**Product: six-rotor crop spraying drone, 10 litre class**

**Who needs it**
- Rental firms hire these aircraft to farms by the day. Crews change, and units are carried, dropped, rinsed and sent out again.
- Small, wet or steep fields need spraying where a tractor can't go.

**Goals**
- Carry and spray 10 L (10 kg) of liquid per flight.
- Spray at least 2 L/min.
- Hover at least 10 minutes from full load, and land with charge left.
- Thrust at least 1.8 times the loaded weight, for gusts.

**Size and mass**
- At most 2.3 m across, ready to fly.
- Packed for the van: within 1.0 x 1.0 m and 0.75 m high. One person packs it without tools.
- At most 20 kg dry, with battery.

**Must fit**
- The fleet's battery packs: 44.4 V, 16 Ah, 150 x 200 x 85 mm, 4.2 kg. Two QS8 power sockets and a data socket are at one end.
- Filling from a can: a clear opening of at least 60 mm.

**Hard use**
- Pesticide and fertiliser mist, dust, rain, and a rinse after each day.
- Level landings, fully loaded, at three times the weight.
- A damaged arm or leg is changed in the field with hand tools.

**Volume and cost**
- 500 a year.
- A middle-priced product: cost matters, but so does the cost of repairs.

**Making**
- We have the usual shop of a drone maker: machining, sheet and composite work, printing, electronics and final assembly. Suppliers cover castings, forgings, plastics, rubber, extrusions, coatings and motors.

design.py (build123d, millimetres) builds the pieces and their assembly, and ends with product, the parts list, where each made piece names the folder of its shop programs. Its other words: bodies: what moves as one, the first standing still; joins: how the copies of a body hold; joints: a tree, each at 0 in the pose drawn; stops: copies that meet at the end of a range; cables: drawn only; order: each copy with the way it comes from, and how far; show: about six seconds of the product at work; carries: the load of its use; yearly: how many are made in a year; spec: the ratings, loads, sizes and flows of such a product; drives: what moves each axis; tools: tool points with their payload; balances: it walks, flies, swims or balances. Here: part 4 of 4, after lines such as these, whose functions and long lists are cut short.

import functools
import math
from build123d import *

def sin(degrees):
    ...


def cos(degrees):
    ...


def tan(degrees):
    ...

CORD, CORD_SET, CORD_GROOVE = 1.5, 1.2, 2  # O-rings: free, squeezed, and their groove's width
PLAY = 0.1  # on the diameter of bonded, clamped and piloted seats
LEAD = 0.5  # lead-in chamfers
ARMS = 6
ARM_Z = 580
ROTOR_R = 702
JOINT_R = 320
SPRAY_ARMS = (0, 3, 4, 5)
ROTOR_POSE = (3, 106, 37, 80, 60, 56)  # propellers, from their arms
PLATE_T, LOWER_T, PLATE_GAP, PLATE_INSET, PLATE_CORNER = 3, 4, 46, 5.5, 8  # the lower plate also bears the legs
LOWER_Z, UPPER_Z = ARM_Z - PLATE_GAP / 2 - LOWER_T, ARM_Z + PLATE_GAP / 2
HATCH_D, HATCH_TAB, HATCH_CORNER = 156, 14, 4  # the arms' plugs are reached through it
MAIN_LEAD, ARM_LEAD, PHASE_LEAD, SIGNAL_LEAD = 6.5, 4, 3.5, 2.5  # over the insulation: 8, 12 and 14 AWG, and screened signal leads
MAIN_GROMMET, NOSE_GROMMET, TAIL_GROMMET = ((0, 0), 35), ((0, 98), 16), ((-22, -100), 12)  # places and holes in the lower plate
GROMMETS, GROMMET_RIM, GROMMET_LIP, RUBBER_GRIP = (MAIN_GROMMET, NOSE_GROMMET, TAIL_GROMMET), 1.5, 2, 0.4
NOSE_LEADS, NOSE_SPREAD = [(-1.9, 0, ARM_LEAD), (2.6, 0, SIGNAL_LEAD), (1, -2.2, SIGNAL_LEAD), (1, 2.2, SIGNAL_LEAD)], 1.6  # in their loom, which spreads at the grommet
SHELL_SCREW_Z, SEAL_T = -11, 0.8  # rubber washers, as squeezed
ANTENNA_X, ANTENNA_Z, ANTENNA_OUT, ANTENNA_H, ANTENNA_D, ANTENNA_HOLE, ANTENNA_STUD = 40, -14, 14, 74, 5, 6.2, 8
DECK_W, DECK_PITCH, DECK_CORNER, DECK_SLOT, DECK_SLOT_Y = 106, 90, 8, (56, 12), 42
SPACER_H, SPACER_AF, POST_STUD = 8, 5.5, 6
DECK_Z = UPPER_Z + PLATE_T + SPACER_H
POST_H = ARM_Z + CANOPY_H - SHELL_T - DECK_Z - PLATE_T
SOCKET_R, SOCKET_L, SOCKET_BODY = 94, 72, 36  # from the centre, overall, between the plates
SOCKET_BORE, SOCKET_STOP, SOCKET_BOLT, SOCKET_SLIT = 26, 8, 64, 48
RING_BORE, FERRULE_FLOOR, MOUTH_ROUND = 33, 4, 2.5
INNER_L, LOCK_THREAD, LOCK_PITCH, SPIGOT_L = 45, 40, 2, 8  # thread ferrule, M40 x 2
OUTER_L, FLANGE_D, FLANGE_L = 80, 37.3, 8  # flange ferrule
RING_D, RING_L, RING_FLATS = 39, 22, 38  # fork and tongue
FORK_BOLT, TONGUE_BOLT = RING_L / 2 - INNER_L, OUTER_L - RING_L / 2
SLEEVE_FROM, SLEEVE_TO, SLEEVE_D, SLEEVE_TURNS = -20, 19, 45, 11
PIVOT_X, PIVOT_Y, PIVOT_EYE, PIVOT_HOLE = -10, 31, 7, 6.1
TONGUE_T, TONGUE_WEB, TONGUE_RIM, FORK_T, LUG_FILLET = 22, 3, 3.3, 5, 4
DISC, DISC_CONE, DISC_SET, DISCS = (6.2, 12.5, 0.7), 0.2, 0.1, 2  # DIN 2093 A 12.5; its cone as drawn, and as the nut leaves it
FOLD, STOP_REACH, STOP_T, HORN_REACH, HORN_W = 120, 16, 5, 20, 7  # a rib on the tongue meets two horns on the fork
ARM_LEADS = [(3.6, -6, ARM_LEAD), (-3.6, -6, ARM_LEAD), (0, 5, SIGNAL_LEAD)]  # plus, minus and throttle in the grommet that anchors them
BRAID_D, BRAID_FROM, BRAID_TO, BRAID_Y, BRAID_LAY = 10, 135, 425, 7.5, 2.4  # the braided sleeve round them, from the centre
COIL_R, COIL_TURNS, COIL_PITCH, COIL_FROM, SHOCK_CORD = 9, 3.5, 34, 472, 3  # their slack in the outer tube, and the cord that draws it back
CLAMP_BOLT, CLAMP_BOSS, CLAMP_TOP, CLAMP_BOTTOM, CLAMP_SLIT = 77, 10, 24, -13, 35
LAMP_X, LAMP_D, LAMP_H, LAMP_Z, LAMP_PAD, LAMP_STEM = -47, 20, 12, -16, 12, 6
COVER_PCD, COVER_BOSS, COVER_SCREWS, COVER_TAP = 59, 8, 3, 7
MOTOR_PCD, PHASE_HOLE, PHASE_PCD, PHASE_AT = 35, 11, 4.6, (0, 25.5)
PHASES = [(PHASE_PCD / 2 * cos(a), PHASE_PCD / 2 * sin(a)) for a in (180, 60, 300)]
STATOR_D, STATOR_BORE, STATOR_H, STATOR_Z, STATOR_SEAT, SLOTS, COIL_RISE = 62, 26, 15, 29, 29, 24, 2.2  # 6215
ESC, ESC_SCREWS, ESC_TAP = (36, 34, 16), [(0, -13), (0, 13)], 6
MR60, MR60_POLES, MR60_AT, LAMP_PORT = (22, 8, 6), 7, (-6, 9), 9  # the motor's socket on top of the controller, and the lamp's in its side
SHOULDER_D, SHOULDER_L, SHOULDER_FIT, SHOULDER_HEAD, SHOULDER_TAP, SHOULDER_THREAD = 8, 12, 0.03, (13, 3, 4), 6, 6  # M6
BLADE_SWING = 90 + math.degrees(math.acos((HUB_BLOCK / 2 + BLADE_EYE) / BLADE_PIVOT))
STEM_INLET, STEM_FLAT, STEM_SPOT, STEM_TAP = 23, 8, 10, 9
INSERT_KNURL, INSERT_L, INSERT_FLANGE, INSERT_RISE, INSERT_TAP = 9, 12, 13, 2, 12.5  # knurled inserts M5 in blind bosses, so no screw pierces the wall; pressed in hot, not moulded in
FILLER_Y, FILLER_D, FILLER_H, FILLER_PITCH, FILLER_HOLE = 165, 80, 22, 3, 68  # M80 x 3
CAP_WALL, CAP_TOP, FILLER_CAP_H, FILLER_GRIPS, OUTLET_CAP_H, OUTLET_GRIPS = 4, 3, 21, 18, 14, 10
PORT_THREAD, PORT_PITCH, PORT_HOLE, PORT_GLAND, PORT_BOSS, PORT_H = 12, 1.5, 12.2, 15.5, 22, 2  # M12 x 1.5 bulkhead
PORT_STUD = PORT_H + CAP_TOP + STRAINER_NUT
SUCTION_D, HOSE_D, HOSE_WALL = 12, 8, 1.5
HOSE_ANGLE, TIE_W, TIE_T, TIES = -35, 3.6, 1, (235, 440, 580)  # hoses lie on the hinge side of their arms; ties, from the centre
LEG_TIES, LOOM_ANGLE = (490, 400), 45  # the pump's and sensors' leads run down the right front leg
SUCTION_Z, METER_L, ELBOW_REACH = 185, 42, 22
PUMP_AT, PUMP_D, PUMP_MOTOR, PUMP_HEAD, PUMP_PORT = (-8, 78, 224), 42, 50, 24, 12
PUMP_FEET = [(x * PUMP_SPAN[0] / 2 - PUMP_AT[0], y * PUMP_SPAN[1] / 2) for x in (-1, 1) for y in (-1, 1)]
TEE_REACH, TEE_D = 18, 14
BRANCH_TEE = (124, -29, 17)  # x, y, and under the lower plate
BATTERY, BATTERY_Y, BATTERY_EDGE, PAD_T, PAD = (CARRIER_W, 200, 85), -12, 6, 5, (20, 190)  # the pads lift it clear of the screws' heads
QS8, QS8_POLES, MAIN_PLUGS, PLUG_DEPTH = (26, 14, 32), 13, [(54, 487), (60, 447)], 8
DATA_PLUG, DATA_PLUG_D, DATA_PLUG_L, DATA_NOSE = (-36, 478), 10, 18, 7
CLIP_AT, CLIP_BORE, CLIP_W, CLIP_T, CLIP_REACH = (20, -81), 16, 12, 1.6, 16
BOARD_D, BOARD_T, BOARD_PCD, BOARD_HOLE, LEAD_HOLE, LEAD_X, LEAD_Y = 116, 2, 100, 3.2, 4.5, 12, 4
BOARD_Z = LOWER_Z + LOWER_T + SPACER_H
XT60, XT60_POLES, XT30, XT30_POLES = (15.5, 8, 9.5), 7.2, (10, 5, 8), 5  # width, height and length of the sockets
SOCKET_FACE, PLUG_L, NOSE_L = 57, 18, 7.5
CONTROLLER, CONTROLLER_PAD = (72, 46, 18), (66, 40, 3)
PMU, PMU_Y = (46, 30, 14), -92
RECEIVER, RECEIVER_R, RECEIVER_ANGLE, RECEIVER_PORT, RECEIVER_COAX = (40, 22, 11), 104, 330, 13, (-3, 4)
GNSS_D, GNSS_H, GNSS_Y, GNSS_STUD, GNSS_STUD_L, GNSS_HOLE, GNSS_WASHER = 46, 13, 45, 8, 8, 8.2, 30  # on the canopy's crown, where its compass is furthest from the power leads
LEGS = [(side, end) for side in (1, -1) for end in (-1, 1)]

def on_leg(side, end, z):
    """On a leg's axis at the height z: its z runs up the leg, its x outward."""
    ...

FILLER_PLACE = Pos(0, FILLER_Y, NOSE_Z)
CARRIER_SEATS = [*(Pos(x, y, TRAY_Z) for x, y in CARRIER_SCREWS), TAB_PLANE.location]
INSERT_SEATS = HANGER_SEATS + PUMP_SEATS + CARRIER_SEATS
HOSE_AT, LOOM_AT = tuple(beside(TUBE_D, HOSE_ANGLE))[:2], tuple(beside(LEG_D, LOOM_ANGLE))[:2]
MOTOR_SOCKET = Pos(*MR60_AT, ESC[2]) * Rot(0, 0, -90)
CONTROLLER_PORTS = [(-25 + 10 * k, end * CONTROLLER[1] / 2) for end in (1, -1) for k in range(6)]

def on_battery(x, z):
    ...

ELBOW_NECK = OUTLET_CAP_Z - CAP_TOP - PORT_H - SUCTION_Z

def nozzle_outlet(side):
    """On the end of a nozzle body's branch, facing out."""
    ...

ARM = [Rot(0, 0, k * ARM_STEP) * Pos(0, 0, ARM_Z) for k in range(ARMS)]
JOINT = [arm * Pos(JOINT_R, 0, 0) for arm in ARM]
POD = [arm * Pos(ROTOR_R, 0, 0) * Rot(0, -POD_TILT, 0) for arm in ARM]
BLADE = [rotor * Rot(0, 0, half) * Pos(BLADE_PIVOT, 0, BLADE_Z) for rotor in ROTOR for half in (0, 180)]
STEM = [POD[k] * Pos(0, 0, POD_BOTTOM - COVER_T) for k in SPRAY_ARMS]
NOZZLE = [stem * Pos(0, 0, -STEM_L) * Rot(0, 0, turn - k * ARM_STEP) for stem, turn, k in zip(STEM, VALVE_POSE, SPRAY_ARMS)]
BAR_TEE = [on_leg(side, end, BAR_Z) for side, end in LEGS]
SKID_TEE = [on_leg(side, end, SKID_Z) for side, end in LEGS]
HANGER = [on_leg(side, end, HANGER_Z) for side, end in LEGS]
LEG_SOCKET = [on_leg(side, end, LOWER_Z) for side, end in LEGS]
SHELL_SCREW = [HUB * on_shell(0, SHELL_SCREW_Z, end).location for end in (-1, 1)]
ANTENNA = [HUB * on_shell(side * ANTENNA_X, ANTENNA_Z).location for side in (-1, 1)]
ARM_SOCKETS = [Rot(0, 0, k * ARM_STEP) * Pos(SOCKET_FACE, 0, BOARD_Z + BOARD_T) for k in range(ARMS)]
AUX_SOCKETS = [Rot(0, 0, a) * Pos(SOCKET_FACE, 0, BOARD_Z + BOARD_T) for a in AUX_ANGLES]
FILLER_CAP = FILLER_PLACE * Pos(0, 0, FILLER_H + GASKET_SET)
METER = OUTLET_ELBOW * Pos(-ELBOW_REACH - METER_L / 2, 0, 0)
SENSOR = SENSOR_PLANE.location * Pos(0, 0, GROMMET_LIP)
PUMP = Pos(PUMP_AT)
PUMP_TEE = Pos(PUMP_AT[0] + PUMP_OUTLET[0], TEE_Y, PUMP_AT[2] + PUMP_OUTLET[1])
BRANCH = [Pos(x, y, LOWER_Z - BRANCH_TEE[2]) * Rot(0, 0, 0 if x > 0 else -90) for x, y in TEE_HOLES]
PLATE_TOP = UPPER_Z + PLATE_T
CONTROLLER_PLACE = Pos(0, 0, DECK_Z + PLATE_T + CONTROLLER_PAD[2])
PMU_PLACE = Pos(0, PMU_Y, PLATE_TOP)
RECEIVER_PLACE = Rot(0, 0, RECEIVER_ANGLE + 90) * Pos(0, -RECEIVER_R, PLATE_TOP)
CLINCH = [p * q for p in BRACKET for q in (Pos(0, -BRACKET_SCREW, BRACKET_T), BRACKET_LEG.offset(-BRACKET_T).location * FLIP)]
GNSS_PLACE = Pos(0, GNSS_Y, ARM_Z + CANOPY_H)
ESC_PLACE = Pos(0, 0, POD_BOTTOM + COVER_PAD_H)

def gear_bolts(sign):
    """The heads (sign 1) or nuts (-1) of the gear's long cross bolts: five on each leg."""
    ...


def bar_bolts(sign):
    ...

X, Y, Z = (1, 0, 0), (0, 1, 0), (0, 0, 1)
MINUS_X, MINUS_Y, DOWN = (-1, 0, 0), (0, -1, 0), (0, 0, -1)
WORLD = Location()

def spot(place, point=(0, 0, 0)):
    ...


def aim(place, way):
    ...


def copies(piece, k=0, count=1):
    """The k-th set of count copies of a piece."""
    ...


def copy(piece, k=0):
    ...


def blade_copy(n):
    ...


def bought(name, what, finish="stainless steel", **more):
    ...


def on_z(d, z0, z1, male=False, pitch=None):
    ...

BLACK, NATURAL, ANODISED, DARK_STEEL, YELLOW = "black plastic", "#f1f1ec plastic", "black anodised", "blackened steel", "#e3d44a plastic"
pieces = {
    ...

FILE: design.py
    **bought("Outlet elbow", "push-in bulkhead elbow M12 x 1.5, 12 mm hose", BLACK, grams=18, threads=[on_z(PORT_THREAD, ELBOW_NECK + CORD_SET, ELBOW_NECK + PORT_STUD, True, PORT_PITCH)]),
    **bought("Meter elbow", "push-in elbow, 12 mm hose", "#5a5aa8 plastic", grams=14), **bought("Pump elbow", "push-in stem elbow, 12 mm hose", BLACK, grams=14),
    **bought("Pump tee", "push-in stem tee, 8 mm hose", BLACK, grams=10),
    **bought("Branch tee", "push-in three-way elbow, 8 mm hose, M3 boss", BLACK, grams=11, threads=[on_z(3, BRANCH_TEE[2], BRANCH_TEE[2] - HOSE_D)]),
    **bought("Tank insert", "blind knurled heat-set insert M5, 9 x 12 with flange", material="brass", finish="brass", grams=6,
             threads=[on_z(5, INSERT_RISE, INSERT_RISE - INSERT_TAP)]),
    **bought("Battery", "smart lithium polymer battery 12S 44.4 V 16 Ah 20C with fuse, thermistor, protection and monitor board (CAN), two QS8 sockets and a data socket", BLACK, grams=4200),
    **bought("Battery strap", "hook-and-loop strap 25 x 600 with buckle", "black fabric", material="fabric", grams=18, flexible=True),
    **bought("Long strap", "hook-and-loop strap 25 x 700 with buckle", "black fabric", material="fabric", grams=20, flexible=True),
    **bought("Main plug", "QS8-S anti-spark plug, 150 A", YELLOW, grams=24), **bought("Data plug", "sealed four-pole data plug", BLACK, grams=4),
    **bought("Arm power socket", "XT60PW-F socket, 60 A", YELLOW, grams=4), **bought("Arm power plug", "XT60 plug, 60 A", YELLOW, grams=4),
    **bought("Small power socket", "XT30PW-F socket, 30 A", YELLOW, grams=2), **bought("Small power plug", "XT30 plug, 30 A", YELLOW, grams=2),
    **bought("Flight controller", "spraying flight controller with gyros, accelerometers, barometer, CAN battery input and total current limit, 5 V 2 W", "dark grey paint", grams=90),
    **bought("Power module", "power module 60 V to 5 V 3 A, fused, with voltage sensing", BLACK, grams=40), **bought("Receiver", "2.4 GHz radio receiver 5 V", BLACK, grams=15),
    **bought("Satellite receiver", "sealed satellite receiver with compass 5 V, M8 bulkhead stud", "white plastic", grams=40, threads=[on_z(GNSS_STUD, 0, -GNSS_STUD_L, True)]),
    **bought("Satellite nut", "ISO4035 M8", "brass", material="brass"), **bought("Satellite washer", "EPDM washer 8 x 30 x 1", "black rubber", material="rubber EPDM"),
    **bought("Antenna", "2.4 GHz elbow whip antenna, M6 bulkhead", BLACK, grams=9, threads=[on_z(6, 0, -ANTENNA_STUD, True)]), **bought("Antenna nut", "ISO4035 M6"),
    **{name: {"bought": "EPDM washer 3 x 7 x 1", "finish": "black rubber", "material": "rubber EPDM"} for name in ("Shell washer", "Canopy washer")},
    **bought("Antenna washer", "EPDM washer 6 x 10 x 1", "black rubber", material="rubber EPDM"),
    **{name: {"bought": what, "finish": "black rubber", "material": "rubber EPDM"} for name, what in {
        "Grommet": "slit EPDM grommet 35 mm for four 6.5 mm cables, 4 mm panels", "Nose grommet": "slit EPDM grommet 16 mm for four cables, 4 mm panels",
        "Tail grommet": "slit EPDM grommet 12 x 2.5, 4 mm panels", "Arm grommet": "slit EPDM seal insert for a 26 mm bore and three cables"}.items()},
    **{name: {"bought": "silicone H-section strip 6 x 4 for 2 mm panels, cut to length", "finish": "white rubber", "material": "silicone"} for name in ("Side seal", "End seal")},
    **bought("Floor seal", "self-adhesive closed-cell EPDM sponge strip 4 x 2.5", "black foam", material="foam"),
    **{name: {"bought": "hexagon spacer M3 x 8", "finish": "brass", "material": "brass", "threads": [on_z(3, 0, SPACER_H)]} for name in ("Board spacer", "Deck spacer")},
    **bought("Canopy post", f"hexagon spacer M3 x {POST_H:g} with stud", "aluminium", material="aluminium", threads=[on_z(3, 0, -POST_STUD, True), on_z(3, POST_H, POST_H - SPACER_H)]),
    **bought("Shaft washer", "ISO7089 M6"), **bought("Leg washer", "ISO7089 M4", DARK_STEEL),
    **bought("Pump washer", "ISO7089 M5", DARK_STEEL, material="stainless steel 304"),
    **bought("Plate washer", "large washer 5.3 x 15 x 1, ISO 7093", DARK_STEEL, material="stainless steel 304"),
    **bought("Pivot washer", "nylon shoulder washer 6.1 x 8 x 6, flange 12 x 1.6", BLACK, material="PA6"),
    **bought("Pivot spring", "disc spring DIN 2093 A 12.5 x 6.2 x 0.7, free height 1", material="stainless spring steel 301", flexible=True),
    **bought("Blade bush", "knurled mould-in brass bush 8 x 12 x 6.5", "brass", material="brass"),
    **bought("Blade washer", "nylon friction washer 8.2 x 22 x 0.5", BLACK, material="PA6"),
    **bought("Blade spring washer", "curved spring washer 8.4 x 16 x 0.3, free height 1.5, 33 N at 0.7", material="stainless spring steel 301", flexible=True),
    **bought("Blade screw", "low-head shoulder screw 8 x 12, M6 x 6, class 12.9", DARK_STEEL, material="alloy steel 42CrMo4",
             threads=[on_z(SHOULDER_TAP, -SHOULDER_L, -SHOULDER_L - SHOULDER_THREAD, True)]),
    **{name: {"bought": size, "finish": DARK_STEEL, "material": "stainless steel 304"} for size, names in {  # black-oxide stainless
        "ISO7380 M3x5": ("Board screw",), "ISO7380 M3x6": ("Deck screw",), "ISO7380 M3x8": ("Bracket screw", "Spacer screw", "Cover screw", "Controller screw"),
        "ISO7380 M3x10": ("Tee screw",), "ISO7380 M4x8": ("Fork bolt", "Tongue bolt"),
        "ISO7380 M3x20": ("Hub screw",), "ISO7380 M3x25": ("Bar bolt",), "ISO7380 M3x30": ("Gear bolt",), "ISO4762 M4x8": ("Motor screw",), "ISO4762 M4x10": ("Lower screw", "Upper screw"), "ISO4762 M4x16": ("Leg screw",),
        "ISO10642 M4x12": ("Stem screw",), "ISO7380 M4x12": ("Clip screw",), "ISO7380 M4x45": ("Root bolt", "Mount bolt"), "ISO7380 M6x45": ("Pivot bolt",),
        "ISO7380 M5x12": ("Pump screw", "Plate screw"), "ISO7380 M5x16": ("Tank screw",), "ISO4762 M3x12": ("Root pinch screw", "Mount pinch screw"), "ISO7380 M6x10": ("Shaft screw",),
        "ISO10511 M3": ("Gear nut", "Bar nut"), "ISO10511 M4": ("Root nut", "Mount nut", "Leg nut", "Clip nut"), "ISO7040 M6": ("Pivot nut",)}.items() for name in names},
    **bought("Shell screw", "ISO7380 M3x6"), **bought("Canopy screw", "ISO7380 M3x8"),
}

bodies, joins, joints, stops, drives = {"frame": []}, [], [], [], []
BLADES_IN = 90


def stowed(k):
    """The joint values that lay both blades of rotor k back along its arm."""
    return {f"rotor {k + 1}": 90 - ROTOR_POSE[k], f"blade {2 * k + 1}": BLADES_IN, f"blade {2 * k + 2}": -BLADES_IN}


def unlocked(n, turns=SLEEVE_TURNS):
    """The joint values of lock sleeve n, backed off by so many turns; it leaves its thread after six, and then slides off the spigot."""
    return {f"lock {n}.turn": turns * 360, f"lock {n}.slide": turns * LOCK_PITCH}


SLEEVE_ON_FILLET = SLEEVE_D / 2 - 2 * LEAD - (PIVOT_Y - PIVOT_EYE - LUG_FILLET)
SLEEVE_TRAVEL = OUTER_L - RING_L - LUG_FILLET + math.sqrt(LUG_FILLET ** 2 - SLEEVE_ON_FILLET ** 2) - SLEEVE_TO  # until it meets the tongue
ALL_STOWED = {name: value for k in range(ARMS) for name, value in stowed(k).items()}
for k in range(ARMS):
    arm_body, rotor_body, n = f"arm {k + 1}", f"propeller {k + 1}", k + 1
    bodies[arm_body] = [*(copy(p, k) for p in ("Flange ferrule", "Tongue", "Outer tube", "Motor mount", "Mount bolt", "Mount nut", "Position light",
                                               "Mount cover", "Speed controller", "Motor plug", "Motor base", "Wire bush", "Stator")),
                        *copies("Tongue bolt", k, 2), *copies("Pivot washer", k, 2),
                        *copies("Mount pinch screw", k, 2), *copies("Cover screw", k, COVER_SCREWS), *copies("Controller screw", k, 2),
                        *copies("Motor screw", k, 4), *copies("Bearing outer ring", k, 2)]
    if k in SPRAY_ARMS:
        s = SPRAY_ARMS.index(k)
        bodies[arm_body] += [*(copy(p, s) for p in ("Nozzle stem", "Stem screw", "Stem pin", "Stem fitting", "Nozzle seal", "Nozzle body")), *copies("Nozzle cap", s, 2), *copies("Cable tie", s, len(TIES))[1:]]
        joins += [[tie, copy("Outer tube" if r > JOINT_R else "Inner tube", k), "tie"] for tie, r in zip(copies("Cable tie", s, len(TIES)), TIES)]
        joins.append([copy("Stem pin", s), copy("Nozzle stem", s), "press"])
    bodies[f"sleeve {n}"] = [copy("Lock sleeve", k), copy("Sleeve ring", k)]
    bodies[rotor_body] = [*(copy(p, k) for p in ("Bell", "Magnet ring", "Motor shaft", "Shaft washer", "Shaft screw", "Propeller hub", "Hub strap")),
                          *copies("Bearing inner ring", k, 2), *copies("Hub screw", k, 4), *copies("Blade screw", k, 2), *copies("Blade washer", k, 4), *copies("Blade spring washer", k, 2)]
    joins += [[copy(a, k), copy(b, k), how] for a, b, how in (
        ("Inner tube", "Arm socket", "clamp"), ("Outer tube", "Motor mount", "clamp"),
        ("Inner tube", "Thread ferrule", "glue"), ("Outer tube", "Flange ferrule", "glue"), ("Fork", "Thread ferrule", "glue"), ("Tongue", "Flange ferrule", "glue"),  # cured with the sleeve tight
        ("Wire bush", "Motor base", "press"), ("Stator", "Motor base", "glue"), ("Magnet ring", "Bell", "glue"), ("Motor shaft", "Bell", "press"),
        ("Arm collar", "Arm socket", "press"), ("Arm grommet", "Arm socket", "press"), ("Motor plug", "Speed controller", "press"), ("Arm power plug", "Arm power socket", "press"))]
    joins += [[copy("Arm power socket", k), "Power board-1", "solder"], *([c, copy("Motor base", k), "press"] for c in copies("Bearing outer ring", k, 2)),
              *([c, copy("Motor shaft", k), "glue"] for c in copies("Bearing inner ring", k, 2)), *([c, copy("Tongue", k), "press"] for c in copies("Pivot washer", k, 2))]
    ahead = [(k + i) % ARMS + 1 for i in range(4)]  # the arms fold round the hub, each behind the next
    joints += [
        {"name": f"fold {n}", "type": "hinge", "on": "frame", "moves": arm_body, "at": spot(JOINT[k], (PIVOT_X, PIVOT_Y, 0)), "axis": Z, "range": [0, FOLD],
         "after": {**ALL_STOWED, **{name: value for a in ahead for name, value in unlocked(a).items()},
                   f"fold {ahead[1]}": 112, f"fold {ahead[2]}": 90, f"fold {ahead[3]}": 45},
         "holds_by": [copy("Pivot washer", 2 * k), copy("Fork", k)]},  # while unlocked; in flight the lock sleeve holds it
        {"name": f"lock {n}", "type": "turn-slide", "on": arm_body, "moves": f"sleeve {n}", "at": spot(JOINT[k]), "axis": aim(JOINT[k], X),
         "range": [0, SLEEVE_TRAVEL], "holds_by": [copy("Sleeve ring", k), copy("Flange ferrule", k)]},
        {"name": f"rotor {n}", "type": "hinge", "on": arm_body, "moves": rotor_body, "at": spot(POD[k], (0, 0, STATOR_Z)), "axis": aim(POD[k], Z)}]
    stops += [{"joint": f"fold {n}", "at": 0, "between": [copy("Flange ferrule", k), copy("Thread ferrule", k)]},
              {"joint": f"fold {n}", "at": FOLD, "between": [copy("Tongue", k), copy("Fork", k)]},
              {"joint": f"lock {n}.slide", "at": 0, "between": [copy("Lock sleeve", k), copy("Flange ferrule", k)]},
              {"joint": f"lock {n}.slide", "at": SLEEVE_TRAVEL, "between": [copy("Lock sleeve", k), copy("Tongue", k)]}]
    drives.append({"joint": f"rotor {n}", "by": [copy("Stator", k), copy("Magnet ring", k)], "rated": 1.4, "peak": 3, "speed": 6660 * 6})
    for b in (2 * k, 2 * k + 1):
        bodies[f"wing {b + 1}"] = [blade_copy(b), copy("Blade bush", b)]
        joins.append([blade_copy(b), copy("Blade bush", b), "overmould"])
        joints.append({"name": f"blade {b + 1}", "type": "hinge", "on": rotor_body, "moves": f"wing {b + 1}", "at": spot(BLADE[b]), "axis": aim(BLADE[b], Z),
                       "range": [-BLADE_SWING, BLADE_SWING], "holds_by": [copy("Blade washer", 2 * b), blade_copy(b)]})
        stops += [{"joint": f"blade {b + 1}", "at": way * BLADE_SWING, "between": [blade_copy(b), copy("Propeller hub", k)]} for way in (-1, 1)]

STRAPS, PACK_PLUGS, SEAM_SEALS = ["Long strap-1", *copies("Battery strap", 0, 2)], ["Data plug-1", *copies("Main plug", 0, 2)], copies("Side seal", 0, 4) + copies("End seal", 0, 2)
PLATE_GROMMETS = ["Grommet-1", "Nose grommet-1", "Tail grommet-1"]
bodies |= {"pump shaft": ["Pump rotor-1"], "filler": ["Filler cap-1", "Filler gasket-1", "Vent valve-1"]}
joints += [{"name": "pump", "type": "hinge", "on": "frame", "moves": "pump shaft", "at": PUMP_AT, "axis": X},
           {"name": "filler cap", "type": "screw", "on": "frame", "moves": "filler", "at": spot(FILLER_CAP), "axis": Z, "pitch": FILLER_PITCH, "range": [0, (FILLER_CAP_H / FILLER_PITCH) * 360], "comes_out": True}]
drives.append({"joint": "pump", "by": ["Pump-1", "Pump rotor-1"], "rated": 0.12, "peak": 0.3, "speed": 3500 * 6})
joins += [*([c, "Tank-1", "press"] for c in copies("Tank insert", 0, len(INSERT_SEATS))), ["Level sensor-1", "Sensor grommet-1", "press"],
          *([c, "Lower plate-1", "press"] for c in PLATE_GROMMETS),
          *([copy("Bracket nut", i), copy("Shell bracket", i // 2), "press"] for i in range(len(CLINCH))),
          ["Filler neck-1", "Tank-1", "weld"], ["Outlet neck-1", "Tank-1", "weld"],  # spin-welded
          ["Filler gasket-1", "Filler cap-1", "press"],  # it is sprung in behind the thread's crests
          *([copy("Skid sleeve", i), copy("Skid", i // 2), "press"] for i in range(4)), *([c, "Leg-2", "tie"] for c in copies("Leg cable tie", 0, len(LEG_TIES))),
          *([c, held, "tie"] for c in STRAPS for held in ("Battery-1", "Battery plate-1")),  # buckled and closed by hook and loop
          *([c, "Power board-1", "solder"] for c in copies("Small power socket", 0, 2)),
          # All plugs are held by their sprung contacts and come out by hand
          *([copy("Small power plug", i), copy("Small power socket", i), "press"] for i in range(2)), *([c, "Battery-1", "press"] for c in PACK_PLUGS),
          # Push-in ports hold by a toothed collet, seal by an O-ring and let go by hand
          ["Suction hose-1", "Meter elbow-1", "press"], ["Suction hose-1", "Pump elbow-1", "press"], ["Pump elbow-1", "Pump-1", "press"],
          ["Flow meter-1", "Outlet elbow-1", "press"], ["Flow meter-1", "Meter elbow-1", "press"], ["Pump tee-1", "Pump-1", "press"],
          # Double-sided tape, which peels off for a change
          *([c, "Battery plate-1", "glue"] for c in [*copies("Battery pad", 0, 2), "Lip pad-1"]), ["Damping pad-1", "Deck-1", "glue"], ["Flight controller-1", "Damping pad-1", "glue"],
          *([unit, "Upper plate-1", "glue"] for unit in ("Power module-1", "Receiver-1")), ["Floor seal-1", "Lower plate-1", "glue"]]
# Every bolt has a nylon-insert nut. Every screw in a tapped hole is set with thread locker; no join names these


# ---------------------------------------------------------------- cables and hoses
def via(point, way, place=WORLD, body="frame"):
    return [body, spot(place, point), aim(place, way)]


def routed(corners, d, place=WORLD, body="frame"):
    """Straight runs between corners, with bends of three diameters' radius."""
    points = [Vector(corner) for corner in corners]
    way = [via(points[0], points[1] - points[0], place, body)]
    for before, corner, after in zip(points, points[1:], points[2:]):
        into, out = (corner - before).normalized(), (after - corner).normalized()
        back = 3 * d * tan(into.get_angle(out) / 2)
        way += [via(corner - into * back, into, place, body), via(corner + out * back, out, place, body)]
    way.append(via(points[-1], points[-1] - points[-2], place, body))
    return [p for p, following in zip(way, way[1:]) if math.dist(p[1], following[1]) > d] + way[-1:]


def cable(d, finish, *through):
    return {"d": d, "finish": finish, "through": list(through)}


RED, DARK, GREY, HOSE = "red rubber", "black rubber", "grey rubber", "clear"
PORT_Z = CONTROLLER[2] / 2
BOARD_TOP = BOARD_Z + BOARD_T
PLUG_R = SOCKET_FACE + PLUG_L


def into_controller(port):
    """Up through the deck's slot and into a port of the flight controller."""
    x, y = CONTROLLER_PORTS[port]
    end = math.copysign(1, y)
    return [via((x, end * (DECK_SLOT_Y - 3), UPPER_Z + 1), Z), via((x, end * (DECK_SLOT_Y - 3), DECK_Z + PLATE_T), Z), via((x, y - 2 * end, PORT_Z), (0, -end, 0), CONTROLLER_PLACE)]


MOUNT_BOLT_R = ROTOR_R - CLAMP_BOLT


def in_braid(k, y=0, z=0):
    """The way of an arm's braided loom, or of a lead at y and z in it: past the root bolt, and through the fold's clear bore."""
    arm_body = f"arm {k + 1}"
    return [*(via((r, BRAID_Y + y, z), X, ARM[k]) for r in (BRAID_FROM, SOCKET_R + SOCKET_L)), via((-FERRULE_FLOOR, y, z), X, JOINT[k]),
            via((FERRULE_FLOOR, y, z), X, JOINT[k], arm_body), via((BRAID_TO, y, z), X, ARM[k], arm_body)]


def along_arm(k, lead, start, past):
    """A lead from the grommet that anchors it to its speed controller. It lies in the braid, and leaves it for its coil, at the angle start, and passes the mount's bolt at past.
    The coil holds 118 mm; folding draws out 65, and the shock cord pulls that back."""
    arm_body, run, (y, z, _) = f"arm {k + 1}", COIL_PITCH / 4, lead
    coil = [via((COIL_FROM + i * run, COIL_R * cos(a), COIL_R * sin(a)), (run, -COIL_R * math.pi / 2 * sin(a), COIL_R * math.pi / 2 * cos(a)), ARM[k], arm_body)
            for i in range(round(4 * COIL_TURNS) + 1) for a in [start + 90 * (i + 1)]]
    return [*(via((r, y, z), X, ARM[k]) for r in (SOCKET_R - GROMMET_LIP, SOCKET_R + SOCKET_STOP)), *in_braid(k, BRAID_LAY * cos(start), BRAID_LAY * sin(start)), *coil,
            via((MOUNT_BOLT_R, *past), X, ARM[k], arm_body), via((-ESC[0] / 2, past[0], past[1] - 4), X, POD[k], arm_body)]


def phase_wire(n):
    """From the motor's plug in a loop round the controller, long enough to lower the cover and unplug it, and up through the bush into the windings."""
    x, y, z = spot(ESC_PLACE * MOTOR_SOCKET, (PLUG_L, (n - 1) * MR60_POLES, MR60[1] / 2))
    (u, v), back, side, level = PHASES[n], y - 15 + 2 * n, ESC[0] / 2 + PHASE_PCD, n * (PHASE_LEAD + PLAY)
    return [(x, y, z), (x, back, (z + level) / 2), (side, back, level), (side, PHASE_AT[1] - 2, level), (u, PHASE_AT[1] + v, level), (u, PHASE_AT[1] + v, STATOR_Z - COIL_RISE)]


LAMP_LOOP = [(LAMP_X, 0, LAMP_Z + LAMP_STEM + 1), (LAMP_X, 0, -1), (-23, 0, -1), (-23, -20, -2), (-5, -20, -4), (LAMP_PORT, -26, -6), spot(ESC_PLACE, (LAMP_PORT, 2 - ESC[1] / 2, ESC[2] / 2))]


def backward(points):
    return [[body, point, [-v for v in way]] for body, point, way in points[::-1]]


def down_the_leg(n):
    """A lead of the loom from the nose grommet down the right front leg, under its ties."""
    x, y, _ = NOSE_LEADS[n]
    tied = [via((LOOM_AT[0] + x, LOOM_AT[1] + y, z), DOWN, on_leg(1, 1, tie)) for tie in LEG_TIES for z in (TIE_W, -TIE_W)]
    return [*(via((NOSE_SPREAD * x, NOSE_GROMMET[0][1] + NOSE_SPREAD * y, z), DOWN) for z in (LOWER_Z + LOWER_T, LOWER_Z - GROMMET_LIP)), via((70, 106 + y, 524 + x), (1, 0, -0.1)), *tied,
            via((184 + x, 88 + y, 345), DOWN), via((130 + 2 * x, 92 + 2 * y, 268 - 2 * x), (-0.8, 0, -0.6))]


cables = []
for k, port in enumerate((5, 4, 1, 0, 6, 10)):
    arm_body = f"arm {k + 1}"
    for side, colour, lead, start in ((1, RED, ARM_LEADS[0], 0), (-1, DARK, ARM_LEADS[1], 180)):  # twisted in the braid
        cables.append(cable(ARM_LEAD, colour, via((PLUG_L, side * XT60_POLES / 2, XT60[1] / 2), X, ARM_SOCKETS[k]), *along_arm(k, lead, start, (side * 6, 0))))
    cables.append(cable(SIGNAL_LEAD, GREY, *backward([via((70, 0, 7), (1, 0, -0.2), ARM[k]), *along_arm(k, ARM_LEADS[2], 90, (-4.5, 6))]), *into_controller(port)))
    cables += [cable(BRAID_D, "black fabric", *in_braid(k)),  # aramid braid, laced to the leads at both ends
               cable(SHOCK_CORD, "white fabric", *(via((r, 0, 0), X, ARM[k], arm_body) for r in (BRAID_TO, MOUNT_BOLT_R - 2))),  # stretched by a third, from the braid to the mount's bolt
               *(cable(PHASE_LEAD, DARK, *routed(phase_wire(n), PHASE_LEAD, POD[k], arm_body)) for n in range(3)), cable(1.5, GREY, *routed(LAMP_LOOP, 1.5, POD[k], arm_body))]

LEAD_Z, CLIP_Z, LEAD_STEP, MAIN_TWIST = LOWER_Z - 26, LOWER_Z - CLIP_BORE / 2 - CLIP_T, MAIN_LEAD / 2 + PLAY / 2, 4
for (plug_x, plug_z), layer in zip(MAIN_PLUGS, (-1, 1)):
    # Both plugs have plus on the same pole; the lower one's leads pass each other with half a twist in their loop
    for pole, colour, hole in ((1, "#7a1612 rubber", (0, -layer * LEAD_Y)), (-1, DARK, (layer * LEAD_X, 0))):
        side = -layer * pole
        x, y, low = plug_x + side * QS8_POLES / 2, BATTERY_Y - BATTERY[1] / 2 - QS8[2], LEAD_Z + layer * LEAD_STEP
        top, twist = low + LEAD_STEP, (side - pole) / 2
        rise = (top - plug_z) / 2
        clipped = [via((CLIP_AT[0] + side * LEAD_STEP, CLIP_AT[1] + end * CLIP_W / 2, CLIP_Z + layer * LEAD_STEP), Y) for end in (-1, 1)]
        bow = via((x - twist * QS8_POLES / 2, y - rise + twist * MAIN_TWIST, plug_z + rise), (twist * QS8_POLES / 2, 0, rise))
        cables.append(cable(MAIN_LEAD, colour, via((plug_x + pole * QS8_POLES / 2, y, plug_z), MINUS_Y), bow, via((x, y, top), Y), *clipped,
                            via((hole[0], hole[1] - (LOWER_Z - GROMMET_LIP - low), low), Y), *(via((*hole, z), Z) for z in (LOWER_Z - GROMMET_LIP, BOARD_Z))))
DATA_FROM, DATA_Z = spot(on_battery(*DATA_PLUG), (DATA_PLUG_L, 0, 0)), ARM_Z + 12
DATA_WAY = [DATA_FROM, *((DATA_FROM[0], DATA_FROM[1] - 16, z) for z in (DATA_FROM[2], LEAD_Z)), *((*TAIL_GROMMET[0], z) for z in (LEAD_Z, DATA_Z)), (-18, -60, DATA_Z)]
cables.append(cable(SIGNAL_LEAD, DARK, *routed(DATA_WAY, SIGNAL_LEAD), *into_controller(7)))
GNSS_LOOP = [spot(GNSS_PLACE, (0, 0, SEAL_T - GNSS_STUD_L)), (0, GNSS_Y, 631), (-30, 66, 627), (-66, 52, 622), (-66, 0, 629), spot(CONTROLLER_PLACE, (2 - CONTROLLER[0] / 2, 0, PORT_Z))]  # slack, to lift the canopy

AUX_Z = BOARD_TOP + XT30[1] / 2
cables += [
    cable(ARM_LEAD, DARK, via((0, PLUG_R, AUX_Z), Y), via((-1, PLUG_R + 10, AUX_Z), (-0.15, 1, 0)), *down_the_leg(0), via((60, 122, 240), (-1, 0.2, -0.1)),
          via((PUMP_HEAD / 2, PUMP_D / 2 + 2, 12), MINUS_Y, PUMP)),
    cable(SIGNAL_LEAD, DARK, *backward(into_controller(3)), via((5, 70, ARM_Z + 8), Y), *down_the_leg(1), via((60, 128, 247), (-1, 0.2, -0.1)), via((PUMP_HEAD / 4, PUMP_D / 2 + 2, 18), MINUS_Y, PUMP)),
    cable(SIGNAL_LEAD, DARK, *backward(into_controller(2)), via((-5, 70, ARM_Z + 8), Y), *down_the_leg(2), via((66, 66, 248), MINUS_X), via((0, 0, 5), DOWN, SENSOR)),
    cable(SIGNAL_LEAD, DARK, *backward(into_controller(8)), via((-2, -20, ARM_Z + 8), Y), via((0, 70, ARM_Z + 10), Y), *down_the_leg(3), via((60, 60, 200), (-1, -0.4, -0.4)),
          via((-20, 36, SUCTION_Z + 2), MINUS_X), via((0, SUCTION_D, 0), MINUS_Y, METER)),
    cable(3, RED, via((0, -PLUG_R, AUX_Z), MINUS_Y), via((0, -PLUG_R - 10, AUX_Z + 10), Z), via((0, -PLUG_R, AUX_Z + 20), Y), via((-10, -44, AUX_Z + 20), Y),
          via((-12, -33, UPPER_Z - 2.5), Z), via((-12, -48, PLATE_TOP + 4.5), MINUS_Y), via((-8, PMU[1] / 2 - 2, PMU[2] / 2), MINUS_Y, PMU_PLACE)),
    cable(SIGNAL_LEAD, GREY, via((8, PMU[1] / 2 - 2, PMU[2] / 2), Y, PMU_PLACE), via((6, -DECK_W / 2, DECK_Z + 9), (0, 1, 0.4)), via((CONTROLLER_PORTS[9][0], 2 - CONTROLLER[1] / 2, PORT_Z), Y, CONTROLLER_PLACE)),
    cable(SIGNAL_LEAD, GREY, via((RECEIVER_PORT, RECEIVER[1] / 2 - 2, RECEIVER[2] / 2), Y, RECEIVER_PLACE), via((DECK_W / 2, -29, DECK_Z + 10), (-1, 0, 0.3)), via((36, -35, DECK_Z + 15), MINUS_X),
          via((CONTROLLER_PORTS[11][0], 2 - CONTROLLER[1] / 2, PORT_Z), Y, CONTROLLER_PLACE)),
    cable(SIGNAL_LEAD, DARK, *routed(GNSS_LOOP, SIGNAL_LEAD)),
    *(cable(1.8, DARK, via((0, 0, SEAL_T - ANTENNA_STUD), DOWN, place), via((side * 14, -98, ARM_Z + 6), Y), via((26, -56 - 2 * side, ARM_Z + 16), (1, 0.7, 0)),
            via((x, RECEIVER_R - HATCH_D / 2 + 6, 2), (0, -1, 0.8), RECEIVER_PLACE), via((x, RECEIVER[1] / 2, RECEIVER[2] / 2), MINUS_Y, RECEIVER_PLACE))
      for place, side, x in zip(ANTENNA, (-1, 1), RECEIVER_COAX[::-1]))]
for side, tee, arms in ((1, BRANCH[0], (0, 5)), (-1, BRANCH[1], (3, 4))):
    cables.append(cable(HOSE_D, HOSE, via((side * TEE_REACH, 0, 0), (side, 0, 0), PUMP_TEE), via((side * 124, 26, 250), (side, -0.2, 0.9)), via((side * 180, 0, 350), Z),
                        via((side * 142, -22, 460), (-side * 0.35, -0.1, 1)), via((0, 0, -TEE_REACH), Z, tee)))
    x, y, z = spot(tee)
    starts = ([via((x + side * TEE_REACH, y, z), (side, 0, 0))], [via((x, y - TEE_REACH, z), MINUS_Y), via((x, y - 70, z + 2), MINUS_Y)])
    for k, start in zip(arms, starts):
        arm_body = f"arm {k + 1}"
        cables.append(cable(HOSE_D, HOSE, *start, via((TIES[0] - 30, HOSE_AT[0] - 2, -20), (1, 0.2, 0.45), ARM[k]), via((TIES[0], *HOSE_AT), X, ARM[k]), via((-INNER_L, 19, -26), (1, 0.1, -0.4), JOINT[k]),
                            via((PIVOT_X, PIVOT_Y - 6, -33), X, JOINT[k]), via((TONGUE_BOLT, 18, -22), (1, 0, 0.25), JOINT[k], arm_body),
                            *(via((r, *HOSE_AT), X, ARM[k], arm_body) for r in TIES[1:]), via((-CLAMP_BOLT, 13, -23), (1, -0.2, -0.6), POD[k], arm_body),
                            via((-STEM_FLAT - 3 - TEE_REACH, 0, -STEM_INLET), X, STEM[SPRAY_ARMS.index(k)], arm_body)))


# ---------------------------------------------------------------- order of assembly
def put(names, way=None, travel=30, place=WORLD):
    step = {"put": [names] if isinstance(names, str) else names}
    return step | {"from": aim(place, way), "travel": travel} if way else step


def group(name, *steps):
    return {"group": name, "steps": list(steps)}


def bolted(bolt, nut, i, way, place=WORLD):
    return [put(copy(bolt, i), way, 55, place), put(copy(nut, i), [-v for v in way], 12, place)]


def from_both_sides(piece, k):
    return [put(c, way, 15) for c, way in zip(copies(piece, k, 2), (Z, DOWN))]


HEADS = gear_bolts(1)
order = [
    group("outlet", put("Outlet cap-1"), put("Outlet gasket-1", Z), put("Outlet ring-1", DOWN), put("Outlet elbow-1", DOWN), put("Strainer-1", Z)),
    group("lid", put("Filler cap-1"), put("Filler gasket-1", DOWN), put("Vent valve-1", Z)),
    group("tank", put("Tank-1"), *(put(copy("Tank insert", i), Z, 20, seat) for i, seat in enumerate(INSERT_SEATS)),
          put("Filler neck-1", Z), put("Outlet neck-1", DOWN), put("Sensor grommet-1", Z, 20, SENSOR), put("Level sensor-1", Z, 20, SENSOR),
          put("@outlet", DOWN, 50), put("Flow meter-1", MINUS_X), put("Meter elbow-1", MINUS_X), put("@pump", DOWN, 80),
          *(put(copies(piece, 0, len(PUMP_FEET)), DOWN, 70) for piece in ("Pump washer", "Pump screw")), put("Pump elbow-1", X, 20),
          {"put": ["Suction hose-1"], "in_place": "threaded"},  # it is led round the pump by hand and pushed into its two ports
          put("Battery plate-1", Z, 50), put(copies("Plate washer", 0, 4), Z), put(copies("Plate screw", 0, 4), Z), put("Plate screw-5", Z, 20, CARRIER_SEATS[-1]),
          put(copies("Battery pad", 0, 2), Z), put("Lip pad-1", MINUS_Y), put("@lid", Z))]
order.insert(0, group("pump", put(["Pump-1", "Pump rotor-1"]), put("Pump tee-1", MINUS_Y)))
for s in range(2):
    steps = [put(copy("Skid", s))]
    for i in (2 * s, 2 * s + 1):
        outward = (0, LEGS[i][1], 0)
        order.append(group(f"leg {i + 1}", put(copy("Leg", i)), put(copy("Tank bracket", i), Z, 290, HANGER[i]),
                           put(copy("Leg socket", i), Z, 50, LEG_SOCKET[i]), *(step for b in (5 * i, 5 * i + 1) for step in bolted("Gear bolt", "Gear nut", b, Z, HEADS[b]))))
        steps += [put(copy("Skid tee", i), outward, 250), put(f"@leg {i + 1}", Z, 40, SKID_TEE[i]),
                  *(step for b in (5 * i + 3, 5 * i + 4) for step in bolted("Gear bolt", "Gear nut", b, Z, HEADS[b])), put(copy("Skid sleeve", i), outward, 210)]
    order.append(group(f"side {s + 1}", *steps))
order += [
    *(group(f"bracket {b + 1}", put(copy("Shell bracket", b)), *(put(copy("Bracket nut", i), Z, 5, CLINCH[i]) for i in (2 * b, 2 * b + 1))) for b in range(2)),
    group("hub", put("Lower plate-1"), put(PLATE_GROMMETS, Z), {"put": ["Floor seal-1"], "in_place": "wound"},
          put(copies("Arm socket", 0, ARMS), Z), put(copies("Lower screw", 0, 24), DOWN), *(put(copy("Arm collar", k), X, 40, ARM[k]) for k in range(ARMS)),
          put("@bracket 1", Z), put("@bracket 2", Z), put(copies("Bracket screw", 0, 2), DOWN), put(copies("Board spacer", 0, 4), Z), put(copies("Spacer screw", 0, 4), DOWN),
          put("@board", Z, 60), put(copies("Board screw", 0, 4), Z), put("Lead clip-1", DOWN), *bolted("Clip screw", "Clip nut", 0, DOWN),
          put("Lower shell-1", DOWN, 70), put(SEAM_SEALS, Z), put(copies("Branch tee", 0, 2), DOWN), put(copies("Tee screw", 0, 2), Z),
          *(put(copy(piece, i), Z, 15, place) for i, place in enumerate(SHELL_SCREW) for piece in ("Shell washer", "Shell screw")),
          *(step for i, place in enumerate(ANTENNA) for step in (put(copy("Antenna washer", i), Z, 20, place), put(copy("Antenna", i), Z, 20, place), put(copy("Antenna nut", i), DOWN, 8, place))))]
order.insert(-1, group("board", put("Power board-1"), put(copies("Arm power socket", 0, ARMS) + copies("Small power socket", 0, 2), Z)))

for k in range(ARMS):
    pod, joint, n = POD[k], JOINT[k], k + 1
    rings = [[copy("Bearing outer ring", 2 * k + i), copy("Bearing inner ring", 2 * k + i)] for i in (0, 1)]
    spray = [SPRAY_ARMS.index(k)] if k in SPRAY_ARMS else []
    order += [
        # The bell is then balanced to G6.3, with putty between its magnets
        group(f"bell {n}", put(copy("Bell", k)), put(copy("Magnet ring", k), DOWN, 30, pod), put(copy("Motor shaft", k), Z, 40, pod)),
        group(f"motor {n}", put(copy("Motor base", k)), put(rings[0], DOWN, 15, pod), put(rings[1], Z, 15, pod), put(copy("Wire bush", k), Z, 25, pod),
              put(copy("Stator", k), Z, 25, pod), put(f"@bell {n}", Z, 35, pod),
              put(copy("Shaft washer", k), DOWN, 10, pod), put(copy("Shaft screw", k), DOWN, 20, pod)),
        *(group(f"stem {n}", put(copy("Nozzle stem", s)), put(copy("Stem pin", s), Z, 10, pod)) for s in spray),
        group(f"cover {n}", put(copy("Mount cover", k)), *(step for s in spray for step in (put(f"@stem {n}", DOWN, 10, pod), put(copy("Stem screw", s), Z, 20, pod))),
              put(copy("Speed controller", k), Z, 10, pod), put(copies("Controller screw", k, 2), DOWN, 15, pod), put(copy("Motor plug", k), MINUS_Y, 12, pod)),
        group(f"pod {n}", put(copy("Motor mount", k)), put(f"@motor {n}", Z, 20, pod), put(copies("Motor screw", k, 4), DOWN, 45, pod), put(copy("Position light", k), DOWN, 15, pod),
              put(f"@cover {n}", DOWN, 30, pod), put(copies("Cover screw", k, COVER_SCREWS), DOWN, 15, pod),
              *(step for s in spray for step in (put(copy("Stem fitting", s), MINUS_X, 10, pod), put(copy("Nozzle seal", s), DOWN, 5, pod), put(copy("Nozzle body", s), DOWN, 15, pod),
                                                 *(put(copy("Nozzle cap", 2 * s + i), Z, 15, NOZZLE[s] * nozzle_outlet(side)) for i, side in enumerate((-1, 1)))))),
        group(f"union nut {n}", put(copy("Lock sleeve", k)), put(copy("Sleeve ring", k), X, 10, joint)),
        group(f"eye {n}", put(copy("Tongue", k)), *from_both_sides("Pivot washer", k)),
        group(f"outer {n}", put(copy("Flange ferrule", k)), put(f"@union nut {n}", X, 105, joint), put(f"@eye {n}", X, 100, joint), put(copy("Outer tube", k), X, 95, joint),
              *from_both_sides("Tongue bolt", k), put(f"@pod {n}", X, 50, joint),  # the loom goes through the tube ahead of its pod, and the bolt through the shock cord's eye
              *bolted("Mount bolt", "Mount nut", k, Z, pod), put(copies("Mount pinch screw", k, 2), Z, 30, pod)),
        group(f"whole arm {n}", put(copy("Thread ferrule", k)), put(copy("Fork", k), MINUS_X, 50, joint), put(copy("Inner tube", k), MINUS_X, 40, joint),
              *from_both_sides("Fork bolt", k), put(f"@outer {n}", X, 30, joint), put(copy("Pivot bolt", k), Z, 55),
              *(put(c, DOWN, 15) for c in [*copies("Pivot spring", k, DISCS), copy("Pivot nut", k)])),
        *(group(f"blade {b + 1}", put(blade_copy(b)), put(copy("Blade bush", b), Z, 10, pod)) for b in (2 * k, 2 * k + 1)),  # the bush stands in the mould
        # Blades are weighed and paired within 0.1 g. A head is stacked upside down on its two shoulder screws, which locate every layer,
        # and is then balanced on a mandrel to 4 g mm by sanding the heavier blade's underside
        group(f"head {n}", put(copy("Hub strap", k)), put(copies("Blade screw", k, 2), Z, 30, pod),
              *(put(layer, DOWN, 30, pod) for layer in (copies("Blade spring washer", k, 2), copies("Blade washer", k, 4)[1::2], f"@blade {2 * k + 1}", f"@blade {2 * k + 2}",
                                                        copies("Blade washer", k, 4)[::2], copy("Propeller hub", k))))]
order += [
    group("roof", put("Canopy-1"), put("Satellite washer-1", Z), put("Satellite receiver-1", Z), put("Satellite nut-1", DOWN, 15)),
    group("top", put("Upper plate-1"), put(copies("Deck spacer", 0, 4), Z), put(copies("Deck screw", 0, 4), DOWN)),
    put("@side 1"), put("@tank", MINUS_X, 70), put(copies("Tank screw", 0, 2), DOWN), put("@side 2", MINUS_X, 70), put(copies("Tank screw", 1, 2), DOWN),
    *(step for i, tee in enumerate(BAR_TEE) for step in (
        put(copy("Left bar clamp", i), Y, 20, tee), *([put(copy("Crossbar", i), MINUS_Y, 20)] if i < 2 else []), put(copy("Right bar clamp", i), MINUS_Y, 20, tee),
        *bolted("Gear bolt", "Gear nut", 5 * i + 2, Z, HEADS[5 * i + 2]), *bolted("Bar bolt", "Bar nut", i, Z, bar_bolts(1)[i]))),
    put("@hub", Z, 70), put(copies("Leg screw", 0, 8), Z, 60), put(copies("Leg washer", 0, 8), DOWN, 20), put(copies("Leg nut", 0, 8), DOWN, 50),
    *(step for k in range(ARMS) for step in (put(f"@whole arm {k + 1}", X, 80, ARM[k]), *bolted("Root bolt", "Root nut", k, Z), put(copies("Root pinch screw", k, 2), Z),
                                              put(copy("Arm grommet", k), MINUS_X, 12, ARM[k]), put(copy("Arm power plug", k), X, 12, ARM[k]))),
    *(put(copy("Small power plug", i), X, 12, place) for i, place in enumerate(AUX_SOCKETS)),
    put("@top", Z, 50), put(copies("Upper screw", 0, 24), Z), put("Deck-1", Z), put(copies("Canopy post", 0, 4), Z),
    put(["Damping pad-1", "Power module-1", "Receiver-1"], Z, 50),
    put("Flight controller-1", Z, 50), put("@roof", Z, 90), put(copies("Canopy washer", 0, 4), Z), put(copies("Canopy screw", 0, 4), Z)]
for k in range(ARMS):
    order += [put(f"@head {k + 1}", Z, 20, POD[k]), put(copies("Hub screw", k, 4), Z, 30, POD[k])]
order += [{"put": copies("Cable tie", 0, len(SPRAY_ARMS) * len(TIES)) + copies("Leg cable tie", 0, len(LEG_TIES)), "in_place": "tied"},
          put("Battery-1", MINUS_Y, 300), {"put": STRAPS[1:], "in_place": "threaded"}, {"put": STRAPS[:1], "in_place": "threaded"}, put(PACK_PLUGS, MINUS_Y)]

SPIN = {f"rotor {k + 1}": (1 if k % 2 else -1) * 6 * 360 for k in range(ARMS)}
FOLDED, UNLOCKED = {f"fold {k + 1}": FOLD for k in range(ARMS)}, {name: value for k in range(ARMS) for name, value in unlocked(k + 1).items()}

product = {
    "name": "Six-rotor crop spraying drone, 10 L",
    "yearly": 500,
    "pieces": pieces,
    "bodies": bodies,
    "joins": joins,
    "joints": joints,
    "stops": stops,
    "drives": drives,
    "tools": [{"on": "Tank-1", "at": [0, 15, 345], "payload_kg": 10}],
    "balances": True,
    # Rail 44.4 V: battery with its own fuse, 72 A hovering and at most 260 A, where the flight controller caps the total, through two QS8-S plugs of 150 A in parallel (the only hard disconnect)
    #   and four 8 AWG leads to the varnished power board.
    #   Six XT60 outlets, 12 A hovering and 48 A peak each: two 12 AWG wires to the 80 A speed controller; from its MR60 plug three 14 AWG wires to the stator;
    #   from its 12 V socket a lead to the position light.
    #   XT30 at the nose, 1.5 A behind a 5 A fuse: twin lead to the pump's own driver. XT30 at the tail, 0.3 A behind a 2 A fuse: twin lead to the power module.
    # Rail 5 V, 3 A: power module to the flight controller, which feeds the receiver, satellite receiver, flow meter and level sensor through their leads.
    # Signals from the flight controller: a throttle lead to each speed controller and to the pump. Two coaxial leads join the antennas to the receiver.
    # The battery's data lead reports charge, current, cell voltages and temperature, and the power module the rail's voltage: the controller warns at 30 % and lands at 15 %.
    #   The pack's protection stops charging only, and never opens in flight.
    # The motors are sensorless and have no brakes; they are disarmed by radio. Each rotor lifts 44 N at 3,550 rpm, hovering, and 98 N at 5,300 rpm.
    # Liquid: strainer, elbow, flow meter, 12 mm hose, elbow, pump, tee, two 8 mm risers, two branch tees, four hoses, hollow stems, anti-drip valves, eight tips of 0.3 L/min.
    #   What the tips don't take at 4 bar returns to the pump's inlet through its relief valve. Air follows the liquid into the tank through the filler cap's duckbill valve.
    "cables": cables,
    "order": order,
    "show": [{"move": {**SPIN, "pump": 8 * 360}, "seconds": 3, "steady": True},
             {"move": {**{name: value + SPIN.get(name, 0) for name, value in ALL_STOWED.items()}, **UNLOCKED}, "seconds": 1},
             {"move": FOLDED, "seconds": 1.2}, {"move": dict.fromkeys(FOLDED, 0), "seconds": 1.2},
             {"move": {**dict.fromkeys([*ALL_STOWED, *UNLOCKED], 0), **SPIN}, "seconds": 1}],
    "carries": [{"on": ["Tank-1"], "newtons": 100}],
    "spec": {"grams": 16700,
             "volts": 44.4, "watts": 3200,
             "loads": [{"on": "Propeller hub-1", "newtons": 100, "way": aim(POD[0], Z)}, {"in": "Nozzle stem-1", "bar": 4}],  # full thrust, and the pump's top pressure
             "flows": [{"of": "water", "bar": 0.03, "in": spot(FILLER_PLACE), "out": spot(PUMP, (PUMP_HEAD + 2, 0, 0)), "bore": 6}]},
}
